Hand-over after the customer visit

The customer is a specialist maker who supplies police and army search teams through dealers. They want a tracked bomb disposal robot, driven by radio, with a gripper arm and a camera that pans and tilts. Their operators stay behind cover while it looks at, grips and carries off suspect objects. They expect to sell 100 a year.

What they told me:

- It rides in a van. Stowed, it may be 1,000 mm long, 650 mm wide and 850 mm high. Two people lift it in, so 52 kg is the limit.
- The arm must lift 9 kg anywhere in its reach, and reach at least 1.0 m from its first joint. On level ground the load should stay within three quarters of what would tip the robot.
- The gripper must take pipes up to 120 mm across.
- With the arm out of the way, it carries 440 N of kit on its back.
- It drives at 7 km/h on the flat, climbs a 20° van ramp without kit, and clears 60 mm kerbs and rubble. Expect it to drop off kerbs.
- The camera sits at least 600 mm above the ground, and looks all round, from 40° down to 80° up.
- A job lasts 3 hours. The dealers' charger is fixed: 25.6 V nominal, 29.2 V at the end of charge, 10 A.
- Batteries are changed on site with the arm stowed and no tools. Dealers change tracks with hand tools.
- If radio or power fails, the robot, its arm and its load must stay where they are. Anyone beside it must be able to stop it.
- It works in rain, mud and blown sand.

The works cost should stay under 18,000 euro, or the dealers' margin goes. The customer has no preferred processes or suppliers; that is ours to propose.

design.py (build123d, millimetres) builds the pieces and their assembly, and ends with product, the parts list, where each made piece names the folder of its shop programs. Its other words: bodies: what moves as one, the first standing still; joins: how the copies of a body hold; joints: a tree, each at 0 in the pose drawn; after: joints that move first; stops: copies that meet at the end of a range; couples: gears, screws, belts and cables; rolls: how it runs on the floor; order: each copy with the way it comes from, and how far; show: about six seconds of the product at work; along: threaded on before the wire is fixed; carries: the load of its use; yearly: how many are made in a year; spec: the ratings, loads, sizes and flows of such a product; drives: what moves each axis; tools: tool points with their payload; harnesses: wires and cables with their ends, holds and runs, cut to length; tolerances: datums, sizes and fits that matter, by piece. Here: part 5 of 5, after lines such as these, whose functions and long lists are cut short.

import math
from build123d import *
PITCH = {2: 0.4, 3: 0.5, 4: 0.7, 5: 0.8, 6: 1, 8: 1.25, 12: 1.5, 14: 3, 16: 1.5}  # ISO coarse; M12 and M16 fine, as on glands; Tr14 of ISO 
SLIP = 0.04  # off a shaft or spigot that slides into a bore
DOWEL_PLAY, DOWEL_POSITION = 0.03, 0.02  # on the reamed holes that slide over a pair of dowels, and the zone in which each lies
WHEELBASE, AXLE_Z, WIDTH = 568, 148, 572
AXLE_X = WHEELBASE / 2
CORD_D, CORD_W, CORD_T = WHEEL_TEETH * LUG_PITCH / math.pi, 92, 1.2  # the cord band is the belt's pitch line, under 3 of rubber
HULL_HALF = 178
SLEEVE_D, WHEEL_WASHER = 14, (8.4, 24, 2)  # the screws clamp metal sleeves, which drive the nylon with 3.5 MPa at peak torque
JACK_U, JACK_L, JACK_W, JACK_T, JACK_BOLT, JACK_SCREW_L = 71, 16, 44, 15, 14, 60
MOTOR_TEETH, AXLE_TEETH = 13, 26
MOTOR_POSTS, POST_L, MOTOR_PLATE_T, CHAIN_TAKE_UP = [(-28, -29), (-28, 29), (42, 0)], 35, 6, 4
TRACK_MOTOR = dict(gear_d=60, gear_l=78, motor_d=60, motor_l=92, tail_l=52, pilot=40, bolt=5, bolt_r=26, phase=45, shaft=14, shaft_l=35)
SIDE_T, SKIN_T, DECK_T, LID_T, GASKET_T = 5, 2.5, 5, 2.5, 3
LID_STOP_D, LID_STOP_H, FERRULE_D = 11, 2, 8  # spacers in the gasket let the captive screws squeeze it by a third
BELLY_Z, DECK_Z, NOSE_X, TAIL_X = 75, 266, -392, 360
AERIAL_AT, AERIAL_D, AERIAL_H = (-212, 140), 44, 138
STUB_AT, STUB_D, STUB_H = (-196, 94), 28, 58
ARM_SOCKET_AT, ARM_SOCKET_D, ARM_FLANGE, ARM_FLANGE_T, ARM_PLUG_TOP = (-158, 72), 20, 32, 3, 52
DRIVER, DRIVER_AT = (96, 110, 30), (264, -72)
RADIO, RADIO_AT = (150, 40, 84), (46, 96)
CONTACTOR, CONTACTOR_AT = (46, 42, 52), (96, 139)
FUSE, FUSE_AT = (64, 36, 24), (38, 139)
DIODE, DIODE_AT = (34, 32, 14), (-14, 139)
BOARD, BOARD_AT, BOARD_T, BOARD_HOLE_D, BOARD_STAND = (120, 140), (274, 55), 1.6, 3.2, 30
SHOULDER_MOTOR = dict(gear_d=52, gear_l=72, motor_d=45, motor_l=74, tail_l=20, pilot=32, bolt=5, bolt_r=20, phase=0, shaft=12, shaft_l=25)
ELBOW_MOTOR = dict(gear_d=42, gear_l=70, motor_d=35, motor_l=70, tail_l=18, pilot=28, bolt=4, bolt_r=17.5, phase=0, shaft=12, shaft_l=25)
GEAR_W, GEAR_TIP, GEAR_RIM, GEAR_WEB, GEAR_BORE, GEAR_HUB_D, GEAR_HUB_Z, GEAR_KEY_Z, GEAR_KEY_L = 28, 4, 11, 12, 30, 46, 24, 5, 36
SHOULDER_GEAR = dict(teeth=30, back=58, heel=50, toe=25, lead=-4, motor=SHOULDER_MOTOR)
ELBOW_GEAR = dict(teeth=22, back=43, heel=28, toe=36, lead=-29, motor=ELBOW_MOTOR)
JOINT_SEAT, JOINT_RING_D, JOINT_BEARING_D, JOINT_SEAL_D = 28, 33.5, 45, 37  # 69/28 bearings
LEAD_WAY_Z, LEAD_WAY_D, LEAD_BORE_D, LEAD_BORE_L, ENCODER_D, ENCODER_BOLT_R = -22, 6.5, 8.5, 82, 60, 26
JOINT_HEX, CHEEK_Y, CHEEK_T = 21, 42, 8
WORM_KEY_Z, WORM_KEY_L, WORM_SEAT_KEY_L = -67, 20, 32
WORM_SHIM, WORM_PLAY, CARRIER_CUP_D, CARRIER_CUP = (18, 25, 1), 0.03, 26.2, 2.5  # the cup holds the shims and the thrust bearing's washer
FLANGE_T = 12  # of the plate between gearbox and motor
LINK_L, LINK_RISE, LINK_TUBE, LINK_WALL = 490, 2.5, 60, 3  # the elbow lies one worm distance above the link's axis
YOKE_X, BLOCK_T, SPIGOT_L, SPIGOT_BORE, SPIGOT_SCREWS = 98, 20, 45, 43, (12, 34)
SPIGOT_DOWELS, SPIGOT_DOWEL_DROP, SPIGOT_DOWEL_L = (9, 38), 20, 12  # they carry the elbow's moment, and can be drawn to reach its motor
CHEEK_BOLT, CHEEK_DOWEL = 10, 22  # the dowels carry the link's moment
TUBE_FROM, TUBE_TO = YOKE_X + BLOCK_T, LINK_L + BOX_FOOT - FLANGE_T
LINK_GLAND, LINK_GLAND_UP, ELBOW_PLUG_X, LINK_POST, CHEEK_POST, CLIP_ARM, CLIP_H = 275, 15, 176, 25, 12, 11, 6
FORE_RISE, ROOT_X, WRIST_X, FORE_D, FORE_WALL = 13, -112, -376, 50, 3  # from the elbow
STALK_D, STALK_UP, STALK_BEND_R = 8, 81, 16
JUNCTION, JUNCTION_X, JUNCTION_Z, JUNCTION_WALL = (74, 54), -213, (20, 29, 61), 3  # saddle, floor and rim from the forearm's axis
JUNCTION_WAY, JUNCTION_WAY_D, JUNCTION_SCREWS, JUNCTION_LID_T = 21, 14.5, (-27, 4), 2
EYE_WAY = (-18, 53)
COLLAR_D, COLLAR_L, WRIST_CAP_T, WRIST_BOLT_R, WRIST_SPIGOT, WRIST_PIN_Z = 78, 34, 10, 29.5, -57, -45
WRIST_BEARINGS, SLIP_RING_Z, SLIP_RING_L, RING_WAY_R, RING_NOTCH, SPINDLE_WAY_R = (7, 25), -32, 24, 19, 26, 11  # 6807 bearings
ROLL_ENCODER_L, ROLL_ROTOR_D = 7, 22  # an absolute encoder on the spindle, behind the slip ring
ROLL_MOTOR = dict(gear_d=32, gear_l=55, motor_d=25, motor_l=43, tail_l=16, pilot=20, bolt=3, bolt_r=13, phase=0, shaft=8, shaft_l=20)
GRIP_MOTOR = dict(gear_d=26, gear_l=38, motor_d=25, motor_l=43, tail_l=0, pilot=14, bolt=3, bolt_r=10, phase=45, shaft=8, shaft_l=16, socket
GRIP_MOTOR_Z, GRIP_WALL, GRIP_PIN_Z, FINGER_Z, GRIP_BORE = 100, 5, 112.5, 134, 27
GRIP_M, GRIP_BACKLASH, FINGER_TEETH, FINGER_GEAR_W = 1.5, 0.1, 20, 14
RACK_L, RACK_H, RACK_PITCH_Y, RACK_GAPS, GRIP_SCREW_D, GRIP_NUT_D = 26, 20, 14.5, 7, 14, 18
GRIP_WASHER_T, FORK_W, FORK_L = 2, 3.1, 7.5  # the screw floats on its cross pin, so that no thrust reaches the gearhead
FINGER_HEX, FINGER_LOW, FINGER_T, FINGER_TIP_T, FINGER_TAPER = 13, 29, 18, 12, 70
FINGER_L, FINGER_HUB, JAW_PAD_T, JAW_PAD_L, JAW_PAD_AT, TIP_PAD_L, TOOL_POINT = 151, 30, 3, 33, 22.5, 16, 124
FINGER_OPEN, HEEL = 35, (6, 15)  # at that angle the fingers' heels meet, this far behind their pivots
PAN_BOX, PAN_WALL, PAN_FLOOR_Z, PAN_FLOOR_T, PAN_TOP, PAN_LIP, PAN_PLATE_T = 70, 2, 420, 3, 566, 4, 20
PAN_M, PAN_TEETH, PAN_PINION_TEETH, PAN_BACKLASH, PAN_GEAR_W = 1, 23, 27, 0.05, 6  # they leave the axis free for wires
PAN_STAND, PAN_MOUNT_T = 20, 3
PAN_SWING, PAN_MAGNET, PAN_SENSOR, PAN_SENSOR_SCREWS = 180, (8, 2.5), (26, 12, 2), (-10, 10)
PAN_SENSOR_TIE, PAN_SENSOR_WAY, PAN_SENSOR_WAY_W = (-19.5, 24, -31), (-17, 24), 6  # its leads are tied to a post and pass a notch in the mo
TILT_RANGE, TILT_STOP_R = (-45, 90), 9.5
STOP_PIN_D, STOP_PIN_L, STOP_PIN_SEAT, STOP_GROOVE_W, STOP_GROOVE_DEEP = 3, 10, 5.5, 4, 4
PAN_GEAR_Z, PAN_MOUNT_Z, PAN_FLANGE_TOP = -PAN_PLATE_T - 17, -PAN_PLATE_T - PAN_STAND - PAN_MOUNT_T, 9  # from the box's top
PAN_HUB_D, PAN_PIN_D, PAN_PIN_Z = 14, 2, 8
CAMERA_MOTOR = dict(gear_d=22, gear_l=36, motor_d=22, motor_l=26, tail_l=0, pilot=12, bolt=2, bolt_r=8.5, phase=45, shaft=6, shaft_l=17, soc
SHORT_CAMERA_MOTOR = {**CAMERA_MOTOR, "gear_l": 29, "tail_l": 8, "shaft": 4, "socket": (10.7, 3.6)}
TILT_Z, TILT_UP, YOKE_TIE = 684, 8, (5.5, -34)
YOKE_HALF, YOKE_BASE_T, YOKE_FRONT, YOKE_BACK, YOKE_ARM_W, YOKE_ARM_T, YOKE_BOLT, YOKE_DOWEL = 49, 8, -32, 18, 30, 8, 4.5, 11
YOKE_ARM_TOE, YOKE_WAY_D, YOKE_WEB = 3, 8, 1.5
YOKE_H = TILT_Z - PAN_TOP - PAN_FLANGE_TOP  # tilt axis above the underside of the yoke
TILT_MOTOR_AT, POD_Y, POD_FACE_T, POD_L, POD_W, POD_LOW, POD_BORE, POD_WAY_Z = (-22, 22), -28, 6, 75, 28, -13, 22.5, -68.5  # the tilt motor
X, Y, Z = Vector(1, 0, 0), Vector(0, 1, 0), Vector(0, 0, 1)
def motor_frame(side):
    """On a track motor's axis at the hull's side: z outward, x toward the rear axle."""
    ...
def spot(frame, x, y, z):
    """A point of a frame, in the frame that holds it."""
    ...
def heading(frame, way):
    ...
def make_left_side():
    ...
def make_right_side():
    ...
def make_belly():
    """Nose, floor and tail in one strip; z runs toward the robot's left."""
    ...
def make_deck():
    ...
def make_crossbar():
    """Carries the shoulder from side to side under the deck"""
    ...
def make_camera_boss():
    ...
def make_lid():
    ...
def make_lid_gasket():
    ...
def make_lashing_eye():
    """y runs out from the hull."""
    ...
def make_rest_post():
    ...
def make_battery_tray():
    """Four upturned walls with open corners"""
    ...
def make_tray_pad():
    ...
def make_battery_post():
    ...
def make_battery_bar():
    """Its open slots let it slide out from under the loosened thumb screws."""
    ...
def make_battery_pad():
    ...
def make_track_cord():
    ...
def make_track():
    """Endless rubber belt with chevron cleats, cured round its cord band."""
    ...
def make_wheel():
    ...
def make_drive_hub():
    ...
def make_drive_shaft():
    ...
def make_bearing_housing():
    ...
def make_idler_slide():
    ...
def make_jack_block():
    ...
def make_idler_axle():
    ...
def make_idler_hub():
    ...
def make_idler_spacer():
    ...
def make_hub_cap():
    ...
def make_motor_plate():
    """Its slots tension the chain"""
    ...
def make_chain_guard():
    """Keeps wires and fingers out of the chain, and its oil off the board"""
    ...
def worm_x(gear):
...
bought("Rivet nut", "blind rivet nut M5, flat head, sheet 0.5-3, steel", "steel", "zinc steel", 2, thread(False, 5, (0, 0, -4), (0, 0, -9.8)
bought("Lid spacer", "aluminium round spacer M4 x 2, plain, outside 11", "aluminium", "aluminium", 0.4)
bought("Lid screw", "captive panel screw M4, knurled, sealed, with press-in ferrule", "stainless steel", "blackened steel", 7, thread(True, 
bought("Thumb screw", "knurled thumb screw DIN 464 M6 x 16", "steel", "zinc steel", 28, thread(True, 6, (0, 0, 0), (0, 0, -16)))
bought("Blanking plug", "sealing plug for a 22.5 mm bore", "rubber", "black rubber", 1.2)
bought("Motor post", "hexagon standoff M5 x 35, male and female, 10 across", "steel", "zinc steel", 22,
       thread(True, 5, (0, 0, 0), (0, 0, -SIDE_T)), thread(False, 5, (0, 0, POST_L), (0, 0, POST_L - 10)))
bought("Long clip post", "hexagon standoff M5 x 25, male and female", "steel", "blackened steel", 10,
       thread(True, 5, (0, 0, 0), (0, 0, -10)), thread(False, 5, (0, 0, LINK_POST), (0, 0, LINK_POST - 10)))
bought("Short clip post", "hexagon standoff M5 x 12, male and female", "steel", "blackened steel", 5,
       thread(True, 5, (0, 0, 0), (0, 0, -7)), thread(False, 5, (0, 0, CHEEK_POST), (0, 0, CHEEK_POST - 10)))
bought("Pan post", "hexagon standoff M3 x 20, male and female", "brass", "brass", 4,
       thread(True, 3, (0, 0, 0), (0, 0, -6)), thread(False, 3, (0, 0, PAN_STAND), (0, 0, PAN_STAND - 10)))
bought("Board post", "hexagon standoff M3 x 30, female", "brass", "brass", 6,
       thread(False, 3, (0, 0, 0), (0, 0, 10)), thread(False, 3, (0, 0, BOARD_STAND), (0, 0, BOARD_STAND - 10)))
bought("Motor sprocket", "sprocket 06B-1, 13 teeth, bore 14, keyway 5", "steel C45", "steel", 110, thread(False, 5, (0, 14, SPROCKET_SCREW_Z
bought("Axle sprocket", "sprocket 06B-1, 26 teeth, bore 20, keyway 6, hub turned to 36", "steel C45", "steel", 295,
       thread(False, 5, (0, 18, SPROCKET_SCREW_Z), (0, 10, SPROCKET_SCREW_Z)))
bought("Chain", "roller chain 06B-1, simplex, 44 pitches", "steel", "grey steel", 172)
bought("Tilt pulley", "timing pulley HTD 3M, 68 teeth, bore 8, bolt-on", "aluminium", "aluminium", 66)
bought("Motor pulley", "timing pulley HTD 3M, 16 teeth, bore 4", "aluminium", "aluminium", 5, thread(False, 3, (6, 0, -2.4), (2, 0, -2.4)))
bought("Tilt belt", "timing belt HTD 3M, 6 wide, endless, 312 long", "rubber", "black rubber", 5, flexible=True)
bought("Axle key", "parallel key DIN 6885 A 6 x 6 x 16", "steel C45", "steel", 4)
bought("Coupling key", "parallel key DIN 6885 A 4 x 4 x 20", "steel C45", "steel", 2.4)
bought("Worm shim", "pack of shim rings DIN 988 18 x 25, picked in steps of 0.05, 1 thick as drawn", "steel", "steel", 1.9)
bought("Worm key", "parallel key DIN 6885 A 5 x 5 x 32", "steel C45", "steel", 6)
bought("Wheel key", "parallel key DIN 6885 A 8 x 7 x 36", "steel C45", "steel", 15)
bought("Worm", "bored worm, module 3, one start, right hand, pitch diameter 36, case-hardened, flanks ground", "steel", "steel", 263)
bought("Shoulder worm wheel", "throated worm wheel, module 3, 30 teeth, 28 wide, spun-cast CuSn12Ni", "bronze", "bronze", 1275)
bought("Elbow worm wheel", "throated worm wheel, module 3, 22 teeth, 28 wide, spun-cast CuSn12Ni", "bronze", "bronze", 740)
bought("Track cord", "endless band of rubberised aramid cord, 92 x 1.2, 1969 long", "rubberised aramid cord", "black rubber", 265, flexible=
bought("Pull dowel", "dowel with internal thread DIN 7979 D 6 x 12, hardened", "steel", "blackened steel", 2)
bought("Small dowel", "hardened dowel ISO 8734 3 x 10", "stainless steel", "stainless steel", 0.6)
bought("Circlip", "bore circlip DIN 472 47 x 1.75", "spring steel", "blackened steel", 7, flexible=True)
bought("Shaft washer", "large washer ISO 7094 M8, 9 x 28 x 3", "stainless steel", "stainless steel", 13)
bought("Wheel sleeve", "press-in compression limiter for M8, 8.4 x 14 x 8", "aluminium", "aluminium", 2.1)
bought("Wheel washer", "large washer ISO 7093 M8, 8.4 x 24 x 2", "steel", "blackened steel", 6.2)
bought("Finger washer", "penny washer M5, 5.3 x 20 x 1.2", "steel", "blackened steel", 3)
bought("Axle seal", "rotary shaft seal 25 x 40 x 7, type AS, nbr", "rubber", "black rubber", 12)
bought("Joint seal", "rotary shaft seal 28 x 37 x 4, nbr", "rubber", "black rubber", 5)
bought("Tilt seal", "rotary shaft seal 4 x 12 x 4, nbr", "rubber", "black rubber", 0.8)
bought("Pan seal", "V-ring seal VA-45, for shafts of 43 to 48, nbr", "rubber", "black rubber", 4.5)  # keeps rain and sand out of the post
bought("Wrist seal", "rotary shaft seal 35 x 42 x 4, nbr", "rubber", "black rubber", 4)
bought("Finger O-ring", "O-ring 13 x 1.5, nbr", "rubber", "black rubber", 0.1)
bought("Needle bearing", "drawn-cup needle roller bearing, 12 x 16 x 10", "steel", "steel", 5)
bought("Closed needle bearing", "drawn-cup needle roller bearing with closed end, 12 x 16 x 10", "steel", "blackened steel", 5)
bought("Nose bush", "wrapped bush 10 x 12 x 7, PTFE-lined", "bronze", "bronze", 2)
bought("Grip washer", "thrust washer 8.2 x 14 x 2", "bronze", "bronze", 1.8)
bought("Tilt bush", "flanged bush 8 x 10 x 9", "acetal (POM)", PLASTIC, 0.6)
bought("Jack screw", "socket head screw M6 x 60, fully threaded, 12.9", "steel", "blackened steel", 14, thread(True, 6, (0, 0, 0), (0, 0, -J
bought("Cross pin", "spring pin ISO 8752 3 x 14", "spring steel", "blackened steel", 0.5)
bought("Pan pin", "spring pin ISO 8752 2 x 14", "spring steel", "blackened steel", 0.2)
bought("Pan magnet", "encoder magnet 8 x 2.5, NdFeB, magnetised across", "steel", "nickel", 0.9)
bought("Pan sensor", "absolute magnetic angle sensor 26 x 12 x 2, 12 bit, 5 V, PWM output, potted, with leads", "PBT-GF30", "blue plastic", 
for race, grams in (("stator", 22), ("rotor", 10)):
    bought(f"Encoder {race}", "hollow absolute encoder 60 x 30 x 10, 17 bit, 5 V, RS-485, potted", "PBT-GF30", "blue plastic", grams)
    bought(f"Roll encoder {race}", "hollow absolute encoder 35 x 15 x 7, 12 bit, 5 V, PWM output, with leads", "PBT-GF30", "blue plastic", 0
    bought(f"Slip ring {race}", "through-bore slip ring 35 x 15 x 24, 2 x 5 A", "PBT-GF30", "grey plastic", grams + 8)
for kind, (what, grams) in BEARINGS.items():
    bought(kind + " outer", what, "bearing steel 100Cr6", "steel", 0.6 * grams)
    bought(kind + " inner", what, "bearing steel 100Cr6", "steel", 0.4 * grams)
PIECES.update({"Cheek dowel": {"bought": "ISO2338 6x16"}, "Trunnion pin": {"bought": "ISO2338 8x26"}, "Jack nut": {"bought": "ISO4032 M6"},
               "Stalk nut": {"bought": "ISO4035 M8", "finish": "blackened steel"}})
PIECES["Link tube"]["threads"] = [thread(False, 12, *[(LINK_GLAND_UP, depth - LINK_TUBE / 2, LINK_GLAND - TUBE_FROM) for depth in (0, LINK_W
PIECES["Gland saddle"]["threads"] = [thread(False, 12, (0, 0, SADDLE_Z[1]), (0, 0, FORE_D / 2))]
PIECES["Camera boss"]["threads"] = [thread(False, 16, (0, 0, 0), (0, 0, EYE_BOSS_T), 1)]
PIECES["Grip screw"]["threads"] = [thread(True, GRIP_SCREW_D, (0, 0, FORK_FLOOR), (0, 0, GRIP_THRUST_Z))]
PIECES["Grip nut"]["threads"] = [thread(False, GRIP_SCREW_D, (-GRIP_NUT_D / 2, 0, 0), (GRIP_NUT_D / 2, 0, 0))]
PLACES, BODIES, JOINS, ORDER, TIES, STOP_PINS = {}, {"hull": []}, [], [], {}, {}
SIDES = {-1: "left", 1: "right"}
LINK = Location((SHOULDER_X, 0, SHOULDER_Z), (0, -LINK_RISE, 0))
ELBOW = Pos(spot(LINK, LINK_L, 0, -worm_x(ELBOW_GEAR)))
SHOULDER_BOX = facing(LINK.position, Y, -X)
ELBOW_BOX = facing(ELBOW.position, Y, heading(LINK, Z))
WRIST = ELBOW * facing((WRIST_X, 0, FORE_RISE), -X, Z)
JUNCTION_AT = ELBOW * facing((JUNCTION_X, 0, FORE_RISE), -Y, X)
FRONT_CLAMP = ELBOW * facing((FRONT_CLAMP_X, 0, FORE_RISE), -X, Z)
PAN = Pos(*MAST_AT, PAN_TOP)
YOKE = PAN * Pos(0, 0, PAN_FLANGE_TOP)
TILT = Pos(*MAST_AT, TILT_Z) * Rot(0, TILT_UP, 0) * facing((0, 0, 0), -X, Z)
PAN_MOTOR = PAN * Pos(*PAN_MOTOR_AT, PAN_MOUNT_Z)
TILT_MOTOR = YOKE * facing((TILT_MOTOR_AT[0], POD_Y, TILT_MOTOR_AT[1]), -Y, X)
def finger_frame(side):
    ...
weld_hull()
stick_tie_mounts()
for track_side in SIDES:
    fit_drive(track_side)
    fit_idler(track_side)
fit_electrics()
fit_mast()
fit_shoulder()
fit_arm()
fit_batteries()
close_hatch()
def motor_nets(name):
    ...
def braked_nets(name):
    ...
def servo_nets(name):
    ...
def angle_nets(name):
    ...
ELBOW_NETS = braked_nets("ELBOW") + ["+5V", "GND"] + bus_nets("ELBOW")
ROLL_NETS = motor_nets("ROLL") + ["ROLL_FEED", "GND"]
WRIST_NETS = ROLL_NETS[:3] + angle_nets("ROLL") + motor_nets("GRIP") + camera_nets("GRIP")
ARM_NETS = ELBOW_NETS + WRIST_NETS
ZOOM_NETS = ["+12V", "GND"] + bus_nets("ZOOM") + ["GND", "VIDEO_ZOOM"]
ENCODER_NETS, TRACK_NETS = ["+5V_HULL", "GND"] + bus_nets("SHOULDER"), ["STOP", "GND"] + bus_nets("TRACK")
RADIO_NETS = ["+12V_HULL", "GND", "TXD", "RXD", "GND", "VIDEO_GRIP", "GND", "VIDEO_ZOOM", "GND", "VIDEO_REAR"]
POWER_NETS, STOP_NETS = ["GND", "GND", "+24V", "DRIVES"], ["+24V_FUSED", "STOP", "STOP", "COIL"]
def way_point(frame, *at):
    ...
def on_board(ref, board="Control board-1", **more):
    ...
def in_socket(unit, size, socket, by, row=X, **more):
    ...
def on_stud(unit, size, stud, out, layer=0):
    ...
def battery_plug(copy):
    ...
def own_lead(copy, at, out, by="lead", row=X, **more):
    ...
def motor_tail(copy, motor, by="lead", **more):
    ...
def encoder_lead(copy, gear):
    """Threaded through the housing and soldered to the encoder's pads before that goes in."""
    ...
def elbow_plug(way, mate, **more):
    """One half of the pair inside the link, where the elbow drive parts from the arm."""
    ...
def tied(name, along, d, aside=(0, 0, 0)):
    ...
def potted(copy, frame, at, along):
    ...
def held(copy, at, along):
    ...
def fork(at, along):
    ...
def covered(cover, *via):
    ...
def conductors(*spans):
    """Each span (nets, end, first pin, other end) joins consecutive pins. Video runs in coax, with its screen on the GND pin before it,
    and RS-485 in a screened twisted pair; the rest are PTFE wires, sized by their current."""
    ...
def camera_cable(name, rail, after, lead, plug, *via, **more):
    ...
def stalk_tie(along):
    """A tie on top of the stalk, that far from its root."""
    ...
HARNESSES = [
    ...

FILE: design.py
    {"name": "Post", "after": "@right yoke arm",
     "ends": {"board": on_board("J5", after="@camera head"), "pan": motor_tail("Pan motor-1", CAMERA_MOTOR, "JST PH 2"),
              "angle": own_lead("Pan sensor-1", (PAN_SENSOR[0] / 2, 3, PAN_SENSOR[2] / 2), X, row=Y, pitch=1),
              "tilt": motor_tail("Tilt motor-1", SHORT_CAMERA_MOTOR, "JST ZH 6", fitted_in_place=True),
              "camera": own_lead("Zoom camera-1", (0, 0, -CAMERA_TAIL), -Z, "M8 6", exit=list(Y), fitted_in_place=True)},
     "holds": {**{name: {**tied(name, along, 5), "after": "@camera head"} for name, along in (("low", Y), ("high", Z), ("deck", X))},
               "yoke": tied("yoke", X, 3.6), "seal": potted("Yoke grommet-1", YOKE, (0, 0, YOKE_BASE_T - 1), Z),
               "mount": {"tie": "Pan post-1", "at": way_point(PAN, *PAN_SENSOR_TIE), "along": list(Z)},
               "pod": potted("Tilt housing-1", TILT_MOTOR, (POD_W / 2 - 1.5, 0, POD_WAY_Z), X)},
     # The head's wires hang free from the deck to the yoke, so that the post's whole length takes up the twist
     "runs": [covered("braid", "board", 85, "low", 110, "high", 105, "deck"), covered("sleeve", "deck", 248, way_point(PAN, 10, 8, DECK_Z - PAN_TOP), "pan"),
              covered("sleeve", "deck", 321, way_point(PAN, 2, 11, DECK_Z - PAN_TOP), way_point(PAN, *PAN_SENSOR_WAY, PAN_MOUNT_Z), "mount"),
              ["mount", 31, "angle"],
              ["deck", 380, way_point(PAN, 2, -2, DECK_Z - PAN_TOP), way_point(PAN, 0, 0, -170), way_point(PAN, 0, 0, -45), "seal", 64, way_point(YOKE, 0, -18, 22), "yoke"],
              ["seal", 75, way_point(YOKE, 10, 25, 30), "pod", 15, "tilt"], covered("sleeve", "yoke", 245, way_point(YOKE, 100, 0, 25), "camera")],
     **conductors((motor_nets("PAN"), "board", 1, "pan"), (angle_nets("PAN"), "board", 3, "angle"), (servo_nets("TILT"), "board", 6, "tilt"),
                  (ZOOM_NETS, "board", 12, "camera"))},
    {"name": "Hull", "after": "Arm socket-1",
     "ends": {"arm": on_board("J2", fitted_in_place=True), "power": on_board("J3"), "sense": on_board("J4", fitted_in_place=True), "link": on_board("J6"), "safety": on_board("J8"),
              "socket": own_lead("Arm socket-1", (0, 0, -12), -Z, pitch=0.8), "encoder": encoder_lead("Encoder stator-1", SHOULDER_GEAR),
              "motor": own_lead("Shoulder motor-1", (0, 1 - SHOULDER_MOTOR["motor_d"] / 2, 10 - motor_length(SHOULDER_MOTOR)), -Y),
              "radio": in_socket("Radio-1", RADIO, RADIO_SOCKETS["link"], "Micro-Fit 2x5"), "stop": own_lead("Stop button-1", (0, 0, -30), -Z, "solder", pitch=6),
              "coil": in_socket("Contactor-1", CONTACTOR, CONTACTOR_SOCKETS["coil"], "Micro-Fit 2x1", Y)},
     "holds": {"gather": fork((205, 108, 155), X), "rear": tied("rear", X, 9), "front": tied("front", X, 8.6), "floor": tied("floor", Y, 3.8),
               "shoulder": tied("shoulder", Y, 3)},
     "runs": [["arm", 90, "gather"], ["power", 42, "gather"], ["sense", 65, "gather"], ["link", 135, "gather"], ["stop", 185, "safety", 155, "gather"],
              covered("braid", "gather", 180, [150, 112, 160], "rear", 120, "front"), ["rear", 85, "coil"], covered("braid", "front", 170, "socket"),
              ["front", 130, "shoulder", 245, [-110, 42, 235],
               *[way_point(SHOULDER_BOX, SHOULDER_GEAR["lead"], y, z) for y, z in ((-140, 20), (-125, LEAD_WAY_Z), (-100, LEAD_WAY_Z), (-70, LEAD_WAY_Z))], "encoder"],
              covered("twisted", "front", 170, "floor", 85, "motor"), covered("braid", "gather", 155, [135, 100, 200], "radio")],
     **conductors((ARM_NETS, "arm", 1, "socket"), (braked_nets("SHOULDER"), "power", 1, "motor"), (ENCODER_NETS, "sense", 1, "encoder"),
                  (RADIO_NETS, "link", 1, "radio"), (STOP_NETS[:2], "safety", 1, "stop"), (STOP_NETS[2:], "safety", 3, "coil"))},
    {"name": "Battery", "after": "@battery bar",
     "ends": {"inner": battery_plug("Battery-1"), "outer": battery_plug("Battery-2"),
              "fuse": {**on_stud("Fuse holder-1", FUSE, FUSE_STUDS["in"], (-3, -1, 0)), "after": "Rest buffer-1"},
              "minus": {**on_stud("Track driver-1", DRIVER, DRIVER_STUDS["minus"], -Y), "after": "Rest buffer-1"}},
     "holds": {"deck": {**tied("minus", X, 5.3), "after": "Rest buffer-1"}},
     "runs": [["fuse", 345, [-10, 125, 160], [40, 100, 245], [120, 50, 240], "inner", 140, [135, -44, 230], "outer", 125, "deck", 200, [290, -95, 180], "minus"]],
     "wires": [["BATTERY", "inner.1", "fuse.1", "AWG10 silicone red", 28], ["BATTERY_MIDDLE", "inner.2", "outer.1", "AWG10 silicone blue", 28],
               ["GND", "outer.2", "minus.1", "AWG10 silicone black", 28]]},
    {"name": "Hand", "after": "@wrist front",  # long enough to be plugged in outside the spindle; it coils up behind the motor
     "ends": {"ring": own_lead("Slip ring rotor-1", (SPINDLE_WAY_R, 0, SLIP_RING_L + 2), Z, row=Y),
              "motor": motor_tail("Grip motor-1", GRIP_MOTOR, "JST PH 2", fitted_in_place=True)},
     "runs": [["ring", 125, way_point(WRIST, SPINDLE_WAY_R, 0, 7), *[way_point(WRIST * Rot(0, 0, 60 * k), 10.5, 0, 9 + 0.4 * k) for k in range(1, 10)], "motor"]],
     **conductors((motor_nets("GRIP"), "ring", 1, "motor"))},
    {"name": "Roll", "after": "Wrist board-1",
     "ends": {"board": on_board("J2", "Wrist board-1", fitted_in_place=True), "motor": motor_tail("Roll motor-1", ROLL_MOTOR)},
     "runs": [["motor", 88, way_point(JUNCTION_AT, JUNCTION_WAY - 3, 3, 28), way_point(JUNCTION_AT, 8, 10, 55), "board"]],
     **conductors((ROLL_NETS, "board", 1, "motor"))},
    {"name": "Roll encoder", "after": "Wrist board-1",
     "ends": {"board": on_board("J5", "Wrist board-1"), "encoder": own_lead("Roll encoder stator-1", Vector(ENCODER_WAY) * 0.8, -Z, row=(1, 1, 0), pitch=1)},
     "runs": [["encoder", 235, way_point(WRIST, *ENCODER_WAY, WRIST_SPIGOT), way_point(WRIST, *ENCODER_WAY, -160), way_point(JUNCTION_AT, JUNCTION_WAY, 4, 28),
               way_point(JUNCTION_AT, 4, 14, 55), "board"]],
     **conductors((angle_nets("ROLL"), "board", 1, "encoder"))},
    {"name": "Slip ring", "after": "Wrist board-1",
     "ends": {"board": on_board("J3", "Wrist board-1"), "ring": own_lead("Slip ring stator-1", Vector(RING_WAY) * 0.8, -Z)},
     "runs": [["ring", 233, way_point(WRIST, *RING_WAY, WRIST_SPIGOT), way_point(WRIST, *RING_WAY, -160), way_point(JUNCTION_AT, JUNCTION_WAY - 3, -3, 28),
               way_point(JUNCTION_AT, 4, -10, 55), "board"]],
     **conductors((motor_nets("GRIP"), "board", 1, "ring"))},
    camera_cable("GRIP", "+12V", "Wrist board-1", own_lead("Gripper camera-1", (-EYE_L / 2, 0, EYE_UP - 7), (-0.64, 0, -0.77), row=Y), on_board("J4", "Wrist board-1", fitted_in_place=True),
                 58, "tip", 85, "root", 115, way_point(FRONT_CLAMP, STALK_UP - 8, -22, 0), "wall", 38,
                 holds={"tip": stalk_tie(120), "root": stalk_tie(35),
                        "wall": potted("Eye grommet-1", JUNCTION_AT, (EYE_WAY[0], JUNCTION[1] / 2 - 1.5, EYE_WAY[1]), Y)}),
    {"name": "Elbow", "after": "@elbow motor set",
     "ends": {"plug": elbow_plug(-Z, "Arm.elbow", fitted_in_place=True), "motor": motor_tail("Elbow motor-1", ELBOW_MOTOR), "encoder": encoder_lead("Encoder stator-2", ELBOW_GEAR)},
     "runs": [["plug", 70, "motor"], ["plug", 335, *[way_point(ELBOW_BOX, ELBOW_GEAR["lead"], y, LEAD_WAY_Z) for y in (-200, -150, -100)], "encoder"]],
     **conductors((ELBOW_NETS[:4], "plug", 1, "motor"), (ELBOW_NETS[4:], "plug", 5, "encoder"))},
    {"name": "Arm", "after": "Shoulder cheek-2",
     "ends": {"plug": {**own_lead("Arm socket-1", (0, 0, ARM_PLUG_TOP), Z, "M23 19"), "drawn": "Arm plug-1"},
              "elbow": elbow_plug(Z, "Elbow.plug", fitted_in_place=True, after="Gland-1"), "wrist": on_board("J1", "Wrist board-1", fitted_in_place=True)},
     "holds": {**{f"clip{n}": held(clip, (0, 0, CLIP_H), Y) for n, clip in enumerate(("Wide P-clip-1", "P-clip-1", "P-clip-2"), 1)},
               **{f"gland{n}": held(f"Gland-{n}", (0, 0, 16), Z) for n in (1, 2)}},
     "runs": [covered("braid", "plug", 262, way_point(LINK, 45, 68, 10), "clip1", 140, "clip2", 310, way_point(ELBOW, -5, 68, -15), "clip3", 125, "gland2"),
              covered("sleeve", "clip1", 140, "gland1"), ["gland1", 160, way_point(LINK, 240, 18, 20), way_point(LINK, 185, -10, 22), "elbow"],
              ["gland2", 129, way_point(JUNCTION_AT, JUNCTION_WAY + 2, 0, 30), way_point(JUNCTION_AT, 14, 0, 56), "wrist"]],
     **conductors((ELBOW_NETS, "plug", 1, "elbow"), (WRIST_NETS, "plug", 9, "wrist"))},
]


def copies(name, piece):
    return [place * piece for place in PLACES[name]]


if __name__ == "__main__":
    assembly = Compound(children=[
        PLACES["Belly"][0] * make_belly(),  # Belly-1
        PLACES["Battery tray"][0] * make_battery_tray(),  # Battery tray-1
        PLACES["Camera boss"][0] * make_camera_boss(),  # Camera boss-1
        PLACES["Left side"][0] * make_left_side(),  # Left side-1
        PLACES["Right side"][0] * make_right_side(),  # Right side-1
        PLACES["Deck"][0] * make_deck(),  # Deck-1
        *copies("Crossbar", make_crossbar()),  # Crossbar
        PLACES["Rest post"][0] * make_rest_post(),  # Rest post-1
        *copies("Lashing eye", make_lashing_eye()),  # Lashing eye
        *copies("Tie mount", make_tie_mount()),  # Tie mount
        *copies("Drive shaft", make_drive_shaft()),  # Drive shaft
        *copies("Axle bearing outer", make_ring(32.2, 47, 12)),  # Axle bearing outer
        *copies("Axle bearing inner", make_ring(25, 32, 12)),  # Axle bearing inner
        *copies("Axle key", make_key(6, 16)),  # Axle key
        *copies("Bearing housing", make_bearing_housing()),  # Bearing housing
        *copies("Circlip", make_circlip()),  # Circlip
        *copies("Axle seal", make_seal(25, 40, 7)),  # Axle seal
        *copies("Axle sprocket", make_sprocket(AXLE_TEETH, 20, 36, 6)),  # Axle sprocket
        *copies("Motor post", make_standoff(5, 10, POST_L, SIDE_T)),  # Motor post
        *copies("Motor plate", make_motor_plate()),  # Motor plate
        *copies("Track motor", make_motor(TRACK_MOTOR)),  # Track motor
        *copies("Track motor shaft", make_motor_shaft(TRACK_MOTOR, key=5)),  # Track motor shaft
        *copies("Motor sprocket", make_sprocket(MOTOR_TEETH, 14, 28, 5)),  # Motor sprocket
        *copies("Plain washer M4", make_ring(*WASHERS[4])),  # Plain washer M4
        *copies("Plain washer M5", make_ring(*WASHERS[5])),  # Plain washer M5
        *copies("Chain", make_chain()),  # Chain
        *copies("Chain guard", make_chain_guard()),  # Chain guard
        *copies("Drive hub", make_drive_hub()),  # Drive hub
        *copies("Shaft washer", make_ring(9, 28, 3)),  # Shaft washer
        *copies("Wheel", make_wheel()),  # Wheel
        *copies("Wheel sleeve", make_wheel_sleeve()),  # Wheel sleeve
        *copies("Wheel washer", make_ring(*WHEEL_WASHER)),  # Wheel washer
        *copies("Idler slide", make_idler_slide()),  # Idler slide
        *copies("Idler axle", make_idler_axle()),  # Idler axle
        *copies("Jack block", make_jack_block()),  # Jack block
        *copies("Jack nut", make_nut(6, 10, 5.2)),  # Jack nut
        *copies("Jack screw", make_screw("ISO4762", 6, JACK_SCREW_L)),  # Jack screw
        *copies("Idler hub", make_idler_hub()),  # Idler hub
        *copies("Idler spacer", make_idler_spacer()),  # Idler spacer
        *copies("Hub cap", make_hub_cap()),  # Hub cap
        *copies("Track", make_track()),  # Track
        *copies("Track cord", make_track_cord()),  # Track cord
        PLACES["Track driver"][0] * make_unit(DRIVER, DRIVER_SOCKETS, DRIVER_STUDS),  # Track driver-1
        *copies("Sealing washer M4", make_ring(*WASHERS[4])),  # Sealing washer M4
        PLACES["Radio"][0] * make_unit(RADIO, RADIO_SOCKETS, {}),  # Radio-1
        PLACES["Contactor"][0] * make_unit(CONTACTOR, CONTACTOR_SOCKETS, CONTACTOR_STUDS),  # Contactor-1
        PLACES["Fuse holder"][0] * make_unit(FUSE, {}, FUSE_STUDS),  # Fuse holder-1
        PLACES["Charge diode"][0] * make_unit(DIODE, {}, DIODE_STUDS),  # Charge diode-1
        *copies("Board post", make_standoff(3, 5.5, BOARD_STAND, 0)),  # Board post
        *copies("Sealing washer M3", make_ring(*WASHERS[3])),  # Sealing washer M3
        PLACES["Control board"][0] * make_control_board(),  # Control board-1
        *copies("Hull camera", make_hull_camera()),  # Hull camera
        *copies("Panel nut M16", make_nut(16, 19, 4)),  # Panel nut M16
        PLACES["Stop button"][0] * make_stop_button(),  # Stop button-1
        PLACES["Charge socket"][0] * make_charge_socket(),  # Charge socket-1
        PLACES["Hull vent"][0] * make_hull_vent(),  # Hull vent-1
        *copies("Panel nut M16x1.5", make_nut(16, 19, 2.8)),  # Panel nut M16x1.5
        PLACES["Main switch"][0] * make_main_switch(),  # Main switch-1
        PLACES["Panel nut M22"][0] * make_nut(22, 27, 4),  # Panel nut M22-1
        PLACES["Aerial"][0] * make_aerial(AERIAL_D, AERIAL_H),  # Aerial-1
        PLACES["Stub aerial"][0] * make_aerial(STUB_D, STUB_H),  # Stub aerial-1
        PLACES["Rest buffer"][0] * make_buffer(),  # Rest buffer-1
        PLACES["Mast foot"][0] * make_mast_foot(),  # Mast foot-1
        PLACES["Mast tube"][0] * make_mast_tube(),  # Mast tube-1
        PLACES["Pan floor"][0] * make_pan_floor(),  # Pan floor-1
        PLACES["Pan box"][0] * make_pan_box(),  # Pan box-1
        PLACES["Mast gusset"][0] * make_mast_gusset(),  # Mast gusset-1

        PLACES["Pan plate"][0] * make_pan_plate(),  # Pan plate-1
        *copies("Pan bearing outer", make_flanged_ring(18.2, 24, 5, 26)),  # Pan bearing outer
        *copies("Pan bearing inner", make_ring(15, 18, 5)),  # Pan bearing inner
        PLACES["Pan spacer"][0] * make_pan_spacer(),  # Pan spacer-1
        PLACES["Pan shaft"][0] * make_pan_shaft(),  # Pan shaft-1
        PLACES["Pan gear"][0] * make_pan_gear(),  # Pan gear-1
        *copies("Pan post", make_standoff(3, 5.5, PAN_STAND, 6)),  # Pan post
        PLACES["Pan mount"][0] * make_pan_mount(),  # Pan mount-1
        PLACES["Pan motor"][0] * make_motor(CAMERA_MOTOR),  # Pan motor-1
        PLACES["Pan motor shaft"][0] * make_motor_shaft(CAMERA_MOTOR, pin_at=PAN_GEAR_Z + PAN_PIN_Z - PAN_MOUNT_Z, pin_d=PAN_PIN_D),  # Pan motor shaft-1
        PLACES["Pan pinion"][0] * make_pan_pinion(),  # Pan pinion-1
        PLACES["Pan pin"][0] * make_pin(PAN_PIN_D, PAN_HUB_D),  # Pan pin-1
        PLACES["Pan magnet"][0] * make_pan_magnet(),  # Pan magnet-1
        PLACES["Pan sensor"][0] * make_pan_sensor(),  # Pan sensor-1
        PLACES["Pan seal"][0] * make_v_ring(),  # Pan seal-1
        PLACES["Yoke base"][0] * make_yoke_base(),  # Yoke base-1
        PLACES["Yoke grommet"][0] * make_grommet(YOKE_WAY_D, 5, YOKE_WEB),  # Yoke grommet-1
        *copies("Small dowel", make_pin(STOP_PIN_D, STOP_PIN_L)),  # Small dowel
        PLACES["Tilt housing"][0] * make_tilt_housing(),  # Tilt housing-1
        PLACES["Tilt seal"][0] * make_seal(4, 12, 4),  # Tilt seal-1
        PLACES["Blanking plug"][0] * make_blanking_plug(),  # Blanking plug-1
        PLACES["Tilt motor"][0] * make_motor(SHORT_CAMERA_MOTOR),  # Tilt motor-1
        PLACES["Tilt motor shaft"][0] * make_motor_shaft(SHORT_CAMERA_MOTOR),  # Tilt motor shaft-1
        PLACES["Motor pulley"][0] * make_motor_pulley(),  # Motor pulley-1
        *copies("Yoke arm", make_yoke_arm()),  # Yoke arm
        *copies("Tilt bush", make_flanged_ring(8.06, 10, 9, 15)),  # Tilt bush
        PLACES["Camera ring"][0] * make_camera_ring(),  # Camera ring-1
        *copies("Trunnion pin", make_pin(8, 26)),  # Trunnion pin
        PLACES["Tilt pulley"][0] * make_tilt_pulley(),  # Tilt pulley-1
        PLACES["Zoom camera"][0] * make_zoom_camera(),  # Zoom camera-1
        PLACES["Tilt belt"][0] * make_tilt_belt(),  # Tilt belt-1
        PLACES["Shoulder housing"][0] * make_shoulder_housing(),  # Shoulder housing-1
        PLACES["Elbow housing"][0] * make_elbow_housing(),  # Elbow housing-1
        *copies("Joint seal", make_seal(JOINT_SEAT, JOINT_SEAL_D, 4)),  # Joint seal
        *copies("Closed needle bearing", make_closed_needle()),  # Closed needle bearing
        *copies("Joint bearing outer", make_ring(JOINT_RING_D + 0.2, JOINT_BEARING_D, 9)),  # Joint bearing outer
        *copies("Joint bearing inner", make_ring(JOINT_SEAT, JOINT_RING_D, 9)),  # Joint bearing inner
        *copies("Encoder stator", make_encoder_stator()),  # Encoder stator
        *copies("Encoder rotor", make_ring(GEAR_BORE, 38.6, 10)),  # Encoder rotor
        *copies("Worm", make_worm()),  # Worm
        *copies("Worm shaft", make_worm_shaft()),  # Worm shaft
        *copies("Worm thrust outer", make_thrust_race(12, 26)),  # Worm thrust outer
        *copies("Worm thrust inner", make_ring(12, 25.8, 2.6)),  # Worm thrust inner
        *copies("Needle carrier", make_needle_carrier()),  # Needle carrier
        *copies("Needle bearing", make_ring(12.02, 16, 10)),  # Needle bearing
        *copies("Worm shim", make_ring(*WORM_SHIM)),  # Worm shim
        *copies("Worm key", make_key(5, WORM_SEAT_KEY_L)),  # Worm key
        *copies("Coupling key", make_key(4, WORM_KEY_L)),  # Coupling key
        *copies("Wheel key", make_key(8, GEAR_KEY_L)),  # Wheel key
        *copies("Wheel spacer", make_wheel_spacer()),  # Wheel spacer
        *copies("Joint shaft", make_joint_shaft()),  # Joint shaft
        PLACES["Shoulder worm wheel"][0] * make_worm_wheel(SHOULDER_GEAR["teeth"]),  # Shoulder worm wheel-1
        PLACES["Elbow worm wheel"][0] * make_worm_wheel(ELBOW_GEAR["teeth"]),  # Elbow worm wheel-1
        PLACES["Shoulder cover"][0] * make_shoulder_cover(),  # Shoulder cover-1
        PLACES["Elbow cover"][0] * make_elbow_cover(),  # Elbow cover-1
        PLACES["Shoulder foot"][0] * make_shoulder_foot(),  # Shoulder foot-1
        PLACES["Shoulder motor"][0] * make_motor(SHOULDER_MOTOR),  # Shoulder motor-1
        PLACES["Shoulder motor shaft"][0] * make_motor_shaft(SHOULDER_MOTOR, key=4),  # Shoulder motor shaft-1
        *copies("Coupling", make_coupling()),  # Coupling
        PLACES["Arm socket"][0] * make_arm_socket(),  # Arm socket-1
        PLACES["Arm plug"][0] * make_arm_plug(),  # Arm plug-1
        *copies("Battery post", make_battery_post()),  # Battery post
        *copies("Sealing washer M6", make_ring(*WASHERS[6])),  # Sealing washer M6
        *copies("Tray pad", make_tray_pad()),  # Tray pad
        *copies("Battery", make_battery()),  # Battery
        PLACES["Battery bar"][0] * make_battery_bar(),  # Battery bar-1
        PLACES["Battery pad"][0] * make_battery_pad(),  # Battery pad-1
        *copies("Thumb screw", make_thumb_screw()),  # Thumb screw
        PLACES["Lid gasket"][0] * make_lid_gasket(),  # Lid gasket-1
        *copies("Lid spacer", make_ring(4.3, LID_STOP_D, LID_STOP_H)),  # Lid spacer
        PLACES["Lid"][0] * make_lid(),  # Lid-1
        *copies("Lid screw", make_lid_screw()),  # Lid screw
        PLACES["Elbow adapter"][0] * make_elbow_adapter(),  # Elbow adapter-1
        PLACES["Elbow motor"][0] * make_motor(ELBOW_MOTOR),  # Elbow motor-1
        PLACES["Elbow motor shaft"][0] * make_motor_shaft(ELBOW_MOTOR, key=4),  # Elbow motor shaft-1
        PLACES["Link tube"][0] * make_link_tube(),  # Link tube-1
        *copies("Rivet nut", make_rivet_nut()),  # Rivet nut
        PLACES["Link yoke"][0] * make_link_yoke(),  # Link yoke-1
        *copies("Pull dowel", make_pull_dowel()),  # Pull dowel
        *copies("Gland", make_gland()),  # Gland
        *copies("Long clip post", make_standoff(5, 8, LINK_POST, 10)),  # Long clip post
        *copies("Cable hanger", make_cable_hanger()),  # Cable hanger
        PLACES["Wide P-clip"][0] * make_p_clip(6.6),  # Wide P-clip-1
        *copies("P-clip", make_p_clip(5.2)),  # P-clip
        PLACES["Forearm tube"][0] * make_forearm_tube(),  # Forearm tube-1
        PLACES["Forearm root"][0] * make_forearm_root(),  # Forearm root-1
        PLACES["Rail"][0] * make_rail(),  # Rail-1
        PLACES["Mid clamp"][0] * make_mid_clamp(),  # Mid clamp-1
        PLACES["Front clamp"][0] * make_front_clamp(),  # Front clamp-1
        PLACES["Wrist housing"][0] * make_wrist_housing(),  # Wrist housing-1
        PLACES["Roll motor"][0] * make_motor(ROLL_MOTOR),  # Roll motor-1
        PLACES["Roll motor shaft"][0] * make_motor_shaft(ROLL_MOTOR, pin_at=WRIST_PIN_Z - WRIST_SPIGOT),  # Roll motor shaft-1
        PLACES["Roll encoder stator"][0] * make_roll_encoder_stator(),  # Roll encoder stator-1
        PLACES["Roll encoder rotor"][0] * make_ring(15, ROLL_ROTOR_D, ROLL_ENCODER_L),  # Roll encoder rotor-1
        PLACES["Slip ring stator"][0] * make_ring(26.2, 35 - SLIP, SLIP_RING_L),  # Slip ring stator-1
        PLACES["Slip ring rotor"][0] * make_ring(15, 26, SLIP_RING_L + 2),  # Slip ring rotor-1
        PLACES["Wrist spindle"][0] * make_wrist_spindle(),  # Wrist spindle-1
        *copies("Wrist bearing outer", make_ring(39.2, 47, 7)),  # Wrist bearing outer
        *copies("Wrist bearing inner", make_ring(35, 39, 7)),  # Wrist bearing inner
        *copies("Cross pin", make_pin(3, 14)),  # Cross pin
        PLACES["Wrist cap"][0] * make_wrist_cap(),  # Wrist cap-1
        PLACES["Wrist seal"][0] * make_seal(35, 42, 4),  # Wrist seal-1
        PLACES["Palm"][0] * make_palm(),  # Palm-1
        PLACES["Grip motor"][0] * make_motor(GRIP_MOTOR),  # Grip motor-1
        PLACES["Grip motor shaft"][0] * make_motor_shaft(GRIP_MOTOR, pin_at=GRIP_PIN_Z - GRIP_MOTOR_Z),  # Grip motor shaft-1
        PLACES["Grip washer"][0] * make_ring(8.2, 14, GRIP_WASHER_T),  # Grip washer-1
        PLACES["Grip screw"][0] * make_grip_screw(),  # Grip screw-1
        PLACES["Grip rack"][0] * make_grip_rack(),  # Grip rack-1
        PLACES["Grip nut"][0] * make_grip_nut(),  # Grip nut-1
        PLACES["Grip thrust outer"][0] * make_thrust_race(10, 24),  # Grip thrust outer-1
        PLACES["Grip thrust inner"][0] * make_ring(10, 23.8, 2.6),  # Grip thrust inner-1
        PLACES["Nose cap"][0] * make_nose_cap(),  # Nose cap-1
        PLACES["Nose bush"][0] * make_ring(10.04, 12, 7),  # Nose bush-1
        *copies("Finger gear", make_finger_gear()),  # Finger gear
        *copies("Finger O-ring", make_o_ring()),  # Finger O-ring
        PLACES["Palm lid"][0] * make_palm_lid(),  # Palm lid-1
        *copies("Finger", make_finger()),  # Finger
        *copies("Jaw pad", make_jaw_pad()),  # Jaw pad
        *copies("Tip pad", make_tip_pad()),  # Tip pad
        *copies("Finger washer", make_ring(5.3, 20, 1.2)),  # Finger washer
        PLACES["Stalk"][0] * make_stalk(),  # Stalk-1
        PLACES["Stalk nut"][0] * make_nut(8, 13, 4),  # Stalk nut-1
        PLACES["Gripper camera"][0] * make_gripper_camera(),  # Gripper camera-1
        PLACES["Gland saddle"][0] * make_gland_saddle(),  # Gland saddle-1
        PLACES["Junction box"][0] * make_junction_box(),  # Junction box-1
        *copies("Plain washer M3", make_ring(*WASHERS[3])),  # Plain washer M3
        PLACES["Junction bush"][0] * make_flanged_ring(12, 14, 9, 20),  # Junction bush-1
        PLACES["Eye grommet"][0] * make_grommet(5, 3, JUNCTION_WALL),  # Eye grommet-1
        PLACES["Wrist board"][0] * make_wrist_board(),  # Wrist board-1
        PLACES["Guard cheek"][0] * make_guard_cheek(),  # Guard cheek-1
        *copies("Cheek dowel", make_pin(6, 16)),  # Cheek dowel
        PLACES["Elbow cheek"][0] * make_elbow_cheek(),  # Elbow cheek-1
        PLACES["Short clip post"][0] * make_standoff(5, 8, CHEEK_POST, 7),  # Short clip post-1
        *copies("Shoulder cheek", make_shoulder_cheek()),  # Shoulder cheek
        PLACES["Junction lid"][0] * make_junction_lid(),  # Junction lid-1
        *copies("Button screw M3x6", make_screw("ISO7380", 3, 6)),  # Button screw M3x6
        *copies("Button screw M3x8", make_screw("ISO7380", 3, 8)),  # Button screw M3x8
        *copies("Button screw M3x10", make_screw("ISO7380", 3, 10)),  # Button screw M3x10
        *copies("Button screw M3x12", make_screw("ISO7380", 3, 12)),  # Button screw M3x12
        *copies("Button screw M4x8", make_screw("ISO7380", 4, 8)),  # Button screw M4x8
        *copies("Button screw M4x10", make_screw("ISO7380", 4, 10)),  # Button screw M4x10
        *copies("Button screw M4x12", make_screw("ISO7380", 4, 12)),  # Button screw M4x12
        *copies("Button screw M4x16", make_screw("ISO7380", 4, 16)),  # Button screw M4x16
        *copies("Button screw M5x8", make_screw("ISO7380", 5, 8)),  # Button screw M5x8
        *copies("Button screw M5x16", make_screw("ISO7380", 5, 16)),  # Button screw M5x16
        *copies("Button screw M5x20", make_screw("ISO7380", 5, 20)),  # Button screw M5x20
        *copies("Button screw M6x16", make_screw("ISO7380", 6, 16)),  # Button screw M6x16
        *copies("Button screw M8x20", make_screw("ISO7380", 8, 20)),  # Button screw M8x20
        *copies("Cap screw M2x6", make_screw("ISO4762", 2, 6)),  # Cap screw M2x6
        *copies("Cap screw M2x10", make_screw("ISO4762", 2, 10)),  # Cap screw M2x10
        *copies("Cap screw M3x10", make_screw("ISO4762", 3, 10)),  # Cap screw M3x10
        *copies("Cap screw M4x10", make_screw("ISO4762", 4, 10)),  # Cap screw M4x10
        *copies("Cap screw M4x12", make_screw("ISO4762", 4, 12)),  # Cap screw M4x12
        *copies("Cap screw M4x14", make_screw("ISO4762", 4, 14)),  # Cap screw M4x14
        *copies("Cap screw M4x20", make_screw("ISO4762", 4, 20)),  # Cap screw M4x20
        *copies("Cap screw M5x12", make_screw("ISO4762", 5, 12)),  # Cap screw M5x12
        *copies("Cap screw M5x14", make_screw("ISO4762", 5, 14)),  # Cap screw M5x14
        *copies("Cap screw M6x16", make_screw("ISO4762", 6, 16)),  # Cap screw M6x16
        *copies("Cap screw M6x20", make_screw("ISO4762", 6, 20)),  # Cap screw M6x20
        *copies("Cap screw M6x30", make_screw("ISO4762", 6, 30)),  # Cap screw M6x30
        *copies("Cap screw M8x30", make_screw("ISO4762", 8, 30)),  # Cap screw M8x30
        *copies("Hex screw M5x10", make_screw("ISO4017", 5, 10)),  # Hex screw M5x10
        *copies("Hex screw M5x16", make_screw("ISO4017", 5, 16)),  # Hex screw M5x16
        *copies("Set screw M3x4", make_screw("ISO4026", 3, 4)),  # Set screw M3x4
        *copies("Set screw M4x4", make_screw("ISO4026", 4, 4)),  # Set screw M4x4
        *copies("Set screw M5x8", make_screw("ISO4026", 5, 8)),  # Set screw M5x8
    ])


def hinge(name, on, moves, at, axis, *span):
    return {"name": name, "type": "hinge", "on": on, "moves": moves, "at": list(at), "axis": list(axis), **({"range": list(span)} if span else {})}


def drive(joint, motor, rated, peak, speed, copy=1, **more):
    return {"joint": joint, "by": [f"{motor}-{copy}", f"{motor} shaft-{copy}"], "rated": rated, "peak": peak, "speed": speed, **more}


def travel(mm):
    """Both tracks run the robot forward to this distance from its start."""
    return {"roll": mm, **{f"{name} track": math.degrees(mm / (CORD_D / 2)) for name in SIDES.values()}}


def dowel_holes(seat, points):
    """Size and position of holes that take pairs of dowels; seat is a point on the face that the piece is mounted by."""
    return {"general": "ISO 2768-mK", "datums": [list(point) for point in (seat, *points[:2])],
            "features": [{"at": list(point), "size": "H7", "position": DOWEL_POSITION} for point in points]}


def cheek_dowel_holes(x, y):
    return dowel_holes((x, y, 0), [(x, y + s * CHEEK_DOWEL, CHEEK_T / 2) for s in (-1, 1)])


TOLERANCES = {
    "Shoulder cheek": cheek_dowel_holes(YOKE_X + BLOCK_T / 2, 0),
    **dict.fromkeys(("Elbow cheek", "Guard cheek"), cheek_dowel_holes(ROOT_X - BLOCK_T / 2, FORE_RISE)),
    **dict.fromkeys(("Link yoke", "Forearm root"), dowel_holes(
        (0, -CHEEK_Y, -BLOCK_T / 2), [(s * CHEEK_DOWEL, side * (CHEEK_Y - 2), -BLOCK_T / 2) for side in SIDES for s in (-1, 1)])),
    "Link tube": dowel_holes((0, (LINK_WALL - LINK_TUBE) / 2, TUBE_TO - TUBE_FROM), [
        (-SPIGOT_DOWEL_DROP, side * (LINK_TUBE - LINK_WALL) / 2, TUBE_TO - TUBE_FROM - depth) for side in SIDES for depth in SPIGOT_DOWELS]),
    "Elbow adapter": dowel_holes((0, (LINK_WALL - LINK_TUBE) / 2, -FLANGE_T), [
        (-SPIGOT_DOWEL_DROP, side * (SPIGOT_W / 2 - 2), -FLANGE_T - depth) for side in SIDES for depth in SPIGOT_DOWELS]),
    "Yoke arm": dowel_holes((0, YOKE_BASE_T / 2 - YOKE_H, 0), [(s * YOKE_DOWEL, YOKE_BASE_T / 2 - YOKE_H, YOKE_ARM_T / 2) for s in (-1, 1)]),
    "Yoke base": dowel_holes((0, -YOKE_HALF, YOKE_BASE_T / 2), [(s * YOKE_DOWEL, side * (YOKE_HALF - 2), YOKE_BASE_T / 2) for side in SIDES for s in (-1, 1)]),
}
RACK_PER_DEGREE = math.radians(GRIP_M * FINGER_TEETH / 2)

product = {
    "name": "Tracked bomb disposal robot",
    "yearly": 100,
    "pieces": PIECES,
    "bodies": BODIES,
    "joins": JOINS,
    "joints": [
        *[hinge(f"{name} track", "hull", f"{name} sprocket", (AXLE_X, side * HULL_HALF, AXLE_Z), -Y) for side, name in SIDES.items()],
        *[hinge(f"{name} idler", "hull", f"{name} idler", (-AXLE_X, side * HULL_HALF, AXLE_Z), -Y) for side, name in SIDES.items()],
        *[hinge(f"{name} motor", "hull", f"{name} motor", motor_frame(side).position, -Y) for side, name in SIDES.items()],
        hinge("shoulder", "hull", "upper arm", LINK.position, -Y, 0, 180),
        hinge("shoulder worm", "hull", "shoulder worm", spot(SHOULDER_BOX, worm_x(SHOULDER_GEAR), 0, 0), Z),
        # The controller keeps the links apart by their absolute angles: the elbow opens before the shoulder rises or the wrist rolls,
        # the head turns its cable loop away while the arm passes it, and the elbow needs the shoulder raised only past 235 degrees,
        # where the forearm would meet the tail
        {**hinge("elbow", "upper arm", "forearm", ELBOW.position, Y, 0, 270), "after": {"shoulder": 90}},
        hinge("elbow worm", "upper arm", "elbow worm", spot(ELBOW_BOX, worm_x(ELBOW_GEAR), 0, 0), heading(LINK, X)),
        {**hinge("wrist", "forearm", "hand", WRIST.position, -X), "after": {"elbow": 30}},
        hinge("grip", "hand", "left finger", finger_frame(-1).position, Z, 0, FINGER_OPEN),
        {**hinge("grip rack", "hand", "grip rack", finger_frame(0).position, -X, 0, RACK_PER_DEGREE * FINGER_OPEN), "type": "slide"},
        hinge("grip screw", "hand", "grip screw", finger_frame(0).position, -X),
        hinge("right finger", "hand", "right finger", finger_frame(1).position, -Z),
        hinge("pan", "hull", "yoke", PAN.position, Z, -PAN_SWING, PAN_SWING),
        hinge("pan pinion", "hull", "pan pinion", PAN_MOTOR.position, Z),
        hinge("tilt", "yoke", "camera", TILT.position, Y, *[angle - TILT_UP for angle in TILT_RANGE]),
        hinge("tilt pinion", "yoke", "tilt pinion", TILT_MOTOR.position, Y),
    ],
    "stops": [
        {"joint": "grip", "at": FINGER_OPEN, "between": ["Finger-1", "Finger-2"]},
        *[{"joint": "tilt", "at": angle - TILT_UP, "between": [STOP_PINS["tilt"], "Camera ring-1"]} for angle in TILT_RANGE],
    ],
    "couples": [
        *[{"follows": f"{name} idler", "drive": f"{name} track", "between": [f"Wheel-{2 * n}", f"Wheel-{2 * n - 1}"], "belt": f"Track-{n}"}
          for n, name in enumerate(SIDES.values(), 1)],
        *[{"follows": f"{name} motor", "drive": f"{name} track", "between": [f"Motor sprocket-{n}", f"Axle sprocket-{n}"], "belt": f"Chain-{n}"}
          for n, name in enumerate(SIDES.values(), 1)],
        {"follows": "shoulder worm", "drive": "shoulder", "ratio": -SHOULDER_GEAR["teeth"], "between": ["Worm-1", "Shoulder worm wheel-1"]},
        {"follows": "elbow worm", "drive": "elbow", "ratio": ELBOW_GEAR["teeth"], "between": ["Worm-2", "Elbow worm wheel-1"]},
        {"follows": "grip rack", "drive": "grip", "ratio": RACK_PER_DEGREE, "between": ["Grip rack-1", "Finger gear-1"]},
        {"follows": "right finger", "drive": "grip rack", "ratio": 1 / RACK_PER_DEGREE, "between": ["Finger gear-2", "Grip rack-1"]},
        {"follows": "grip screw", "drive": "grip rack", "ratio": -360 / PITCH[GRIP_SCREW_D], "between": ["Grip screw-1", "Grip nut-1"]},
        {"follows": "pan pinion", "drive": "pan", "ratio": -PAN_TEETH / PAN_PINION_TEETH, "between": ["Pan pinion-1", "Pan gear-1"]},
        {"follows": "tilt pinion", "drive": "tilt", "between": ["Motor pulley-1", "Tilt pulley-1"], "belt": "Tilt belt-1"},
    ],

    # At the joint: gear motor x ratio x efficiency (chain 0.97, belt and spur gears 0.95; worms and lead screw 0.31, as they start at a friction of 0.17).
    # The board's current limits set the peaks of arm and head. The spring brakes fall in without power; the wrist's holds 12 N m at the spindle.
    "drives": [
        drive("left track", "Track motor", 22, 44, 975, brake=True),
        drive("right track", "Track motor", 22, 44, 975, copy=2, brake=True),
        drive("shoulder", "Shoulder motor", 180, 225, 14, brake=True),
        drive("elbow", "Elbow motor", 80, 100, 17, brake=True),
        drive("wrist", "Roll motor", 8, 12, 108, brake=True),
        drive("grip", "Grip motor", 19, 29, 10),
        drive("pan", "Pan motor", 1.1, 1.7, 60),
        drive("tilt", "Tilt motor", 1.6, 2.4, 48),
    ],
    # The drives lift the payload at any reach. At full reach ahead the robot tips at 10.3 kg, so the controller stops the jaws
    # 1000 ahead of the shoulder, where 9 kg is three quarters of the tipping load.
    "tools": [{"on": "Palm-1", "at": list(spot(WRIST, FINGER_LOW + FINGER_T / 2, 0, FINGER_Z + TOOL_POINT)), "payload_kg": 9}],
    "carries": [{"on": ["Deck-1", "Lid-1"], "newtons": 440}],
    "rolls": {"along": [-1, 0, 0], "wheels": []},
    "tolerances": TOLERANCES,
    "harnesses": HARNESSES,
    "order": ORDER,
    "show": [
        {"move": {**travel(300), "pan": -45}, "seconds": 1.2},
        {"move": {"elbow": 75, "pan": 0, "tilt": -10}, "seconds": 1},
        {"move": {"shoulder": 140, "elbow": 85, "grip": 28, "tilt": -40}, "seconds": 1.6},
        {"move": {"grip": 6}, "seconds": 0.6},
        {"move": {"shoulder": 100, "elbow": 140, "wrist": 180, "tilt": 25}, "seconds": 1.4},
        {"move": {**travel(0), "pan": 150}, "seconds": 1.2},
    ],
    "spec": {"size": [WHEELBASE + 2 * AXLE_Z, WIDTH, None], "grams": 52000, "volts": 25.6, "run_hours": 3},
}
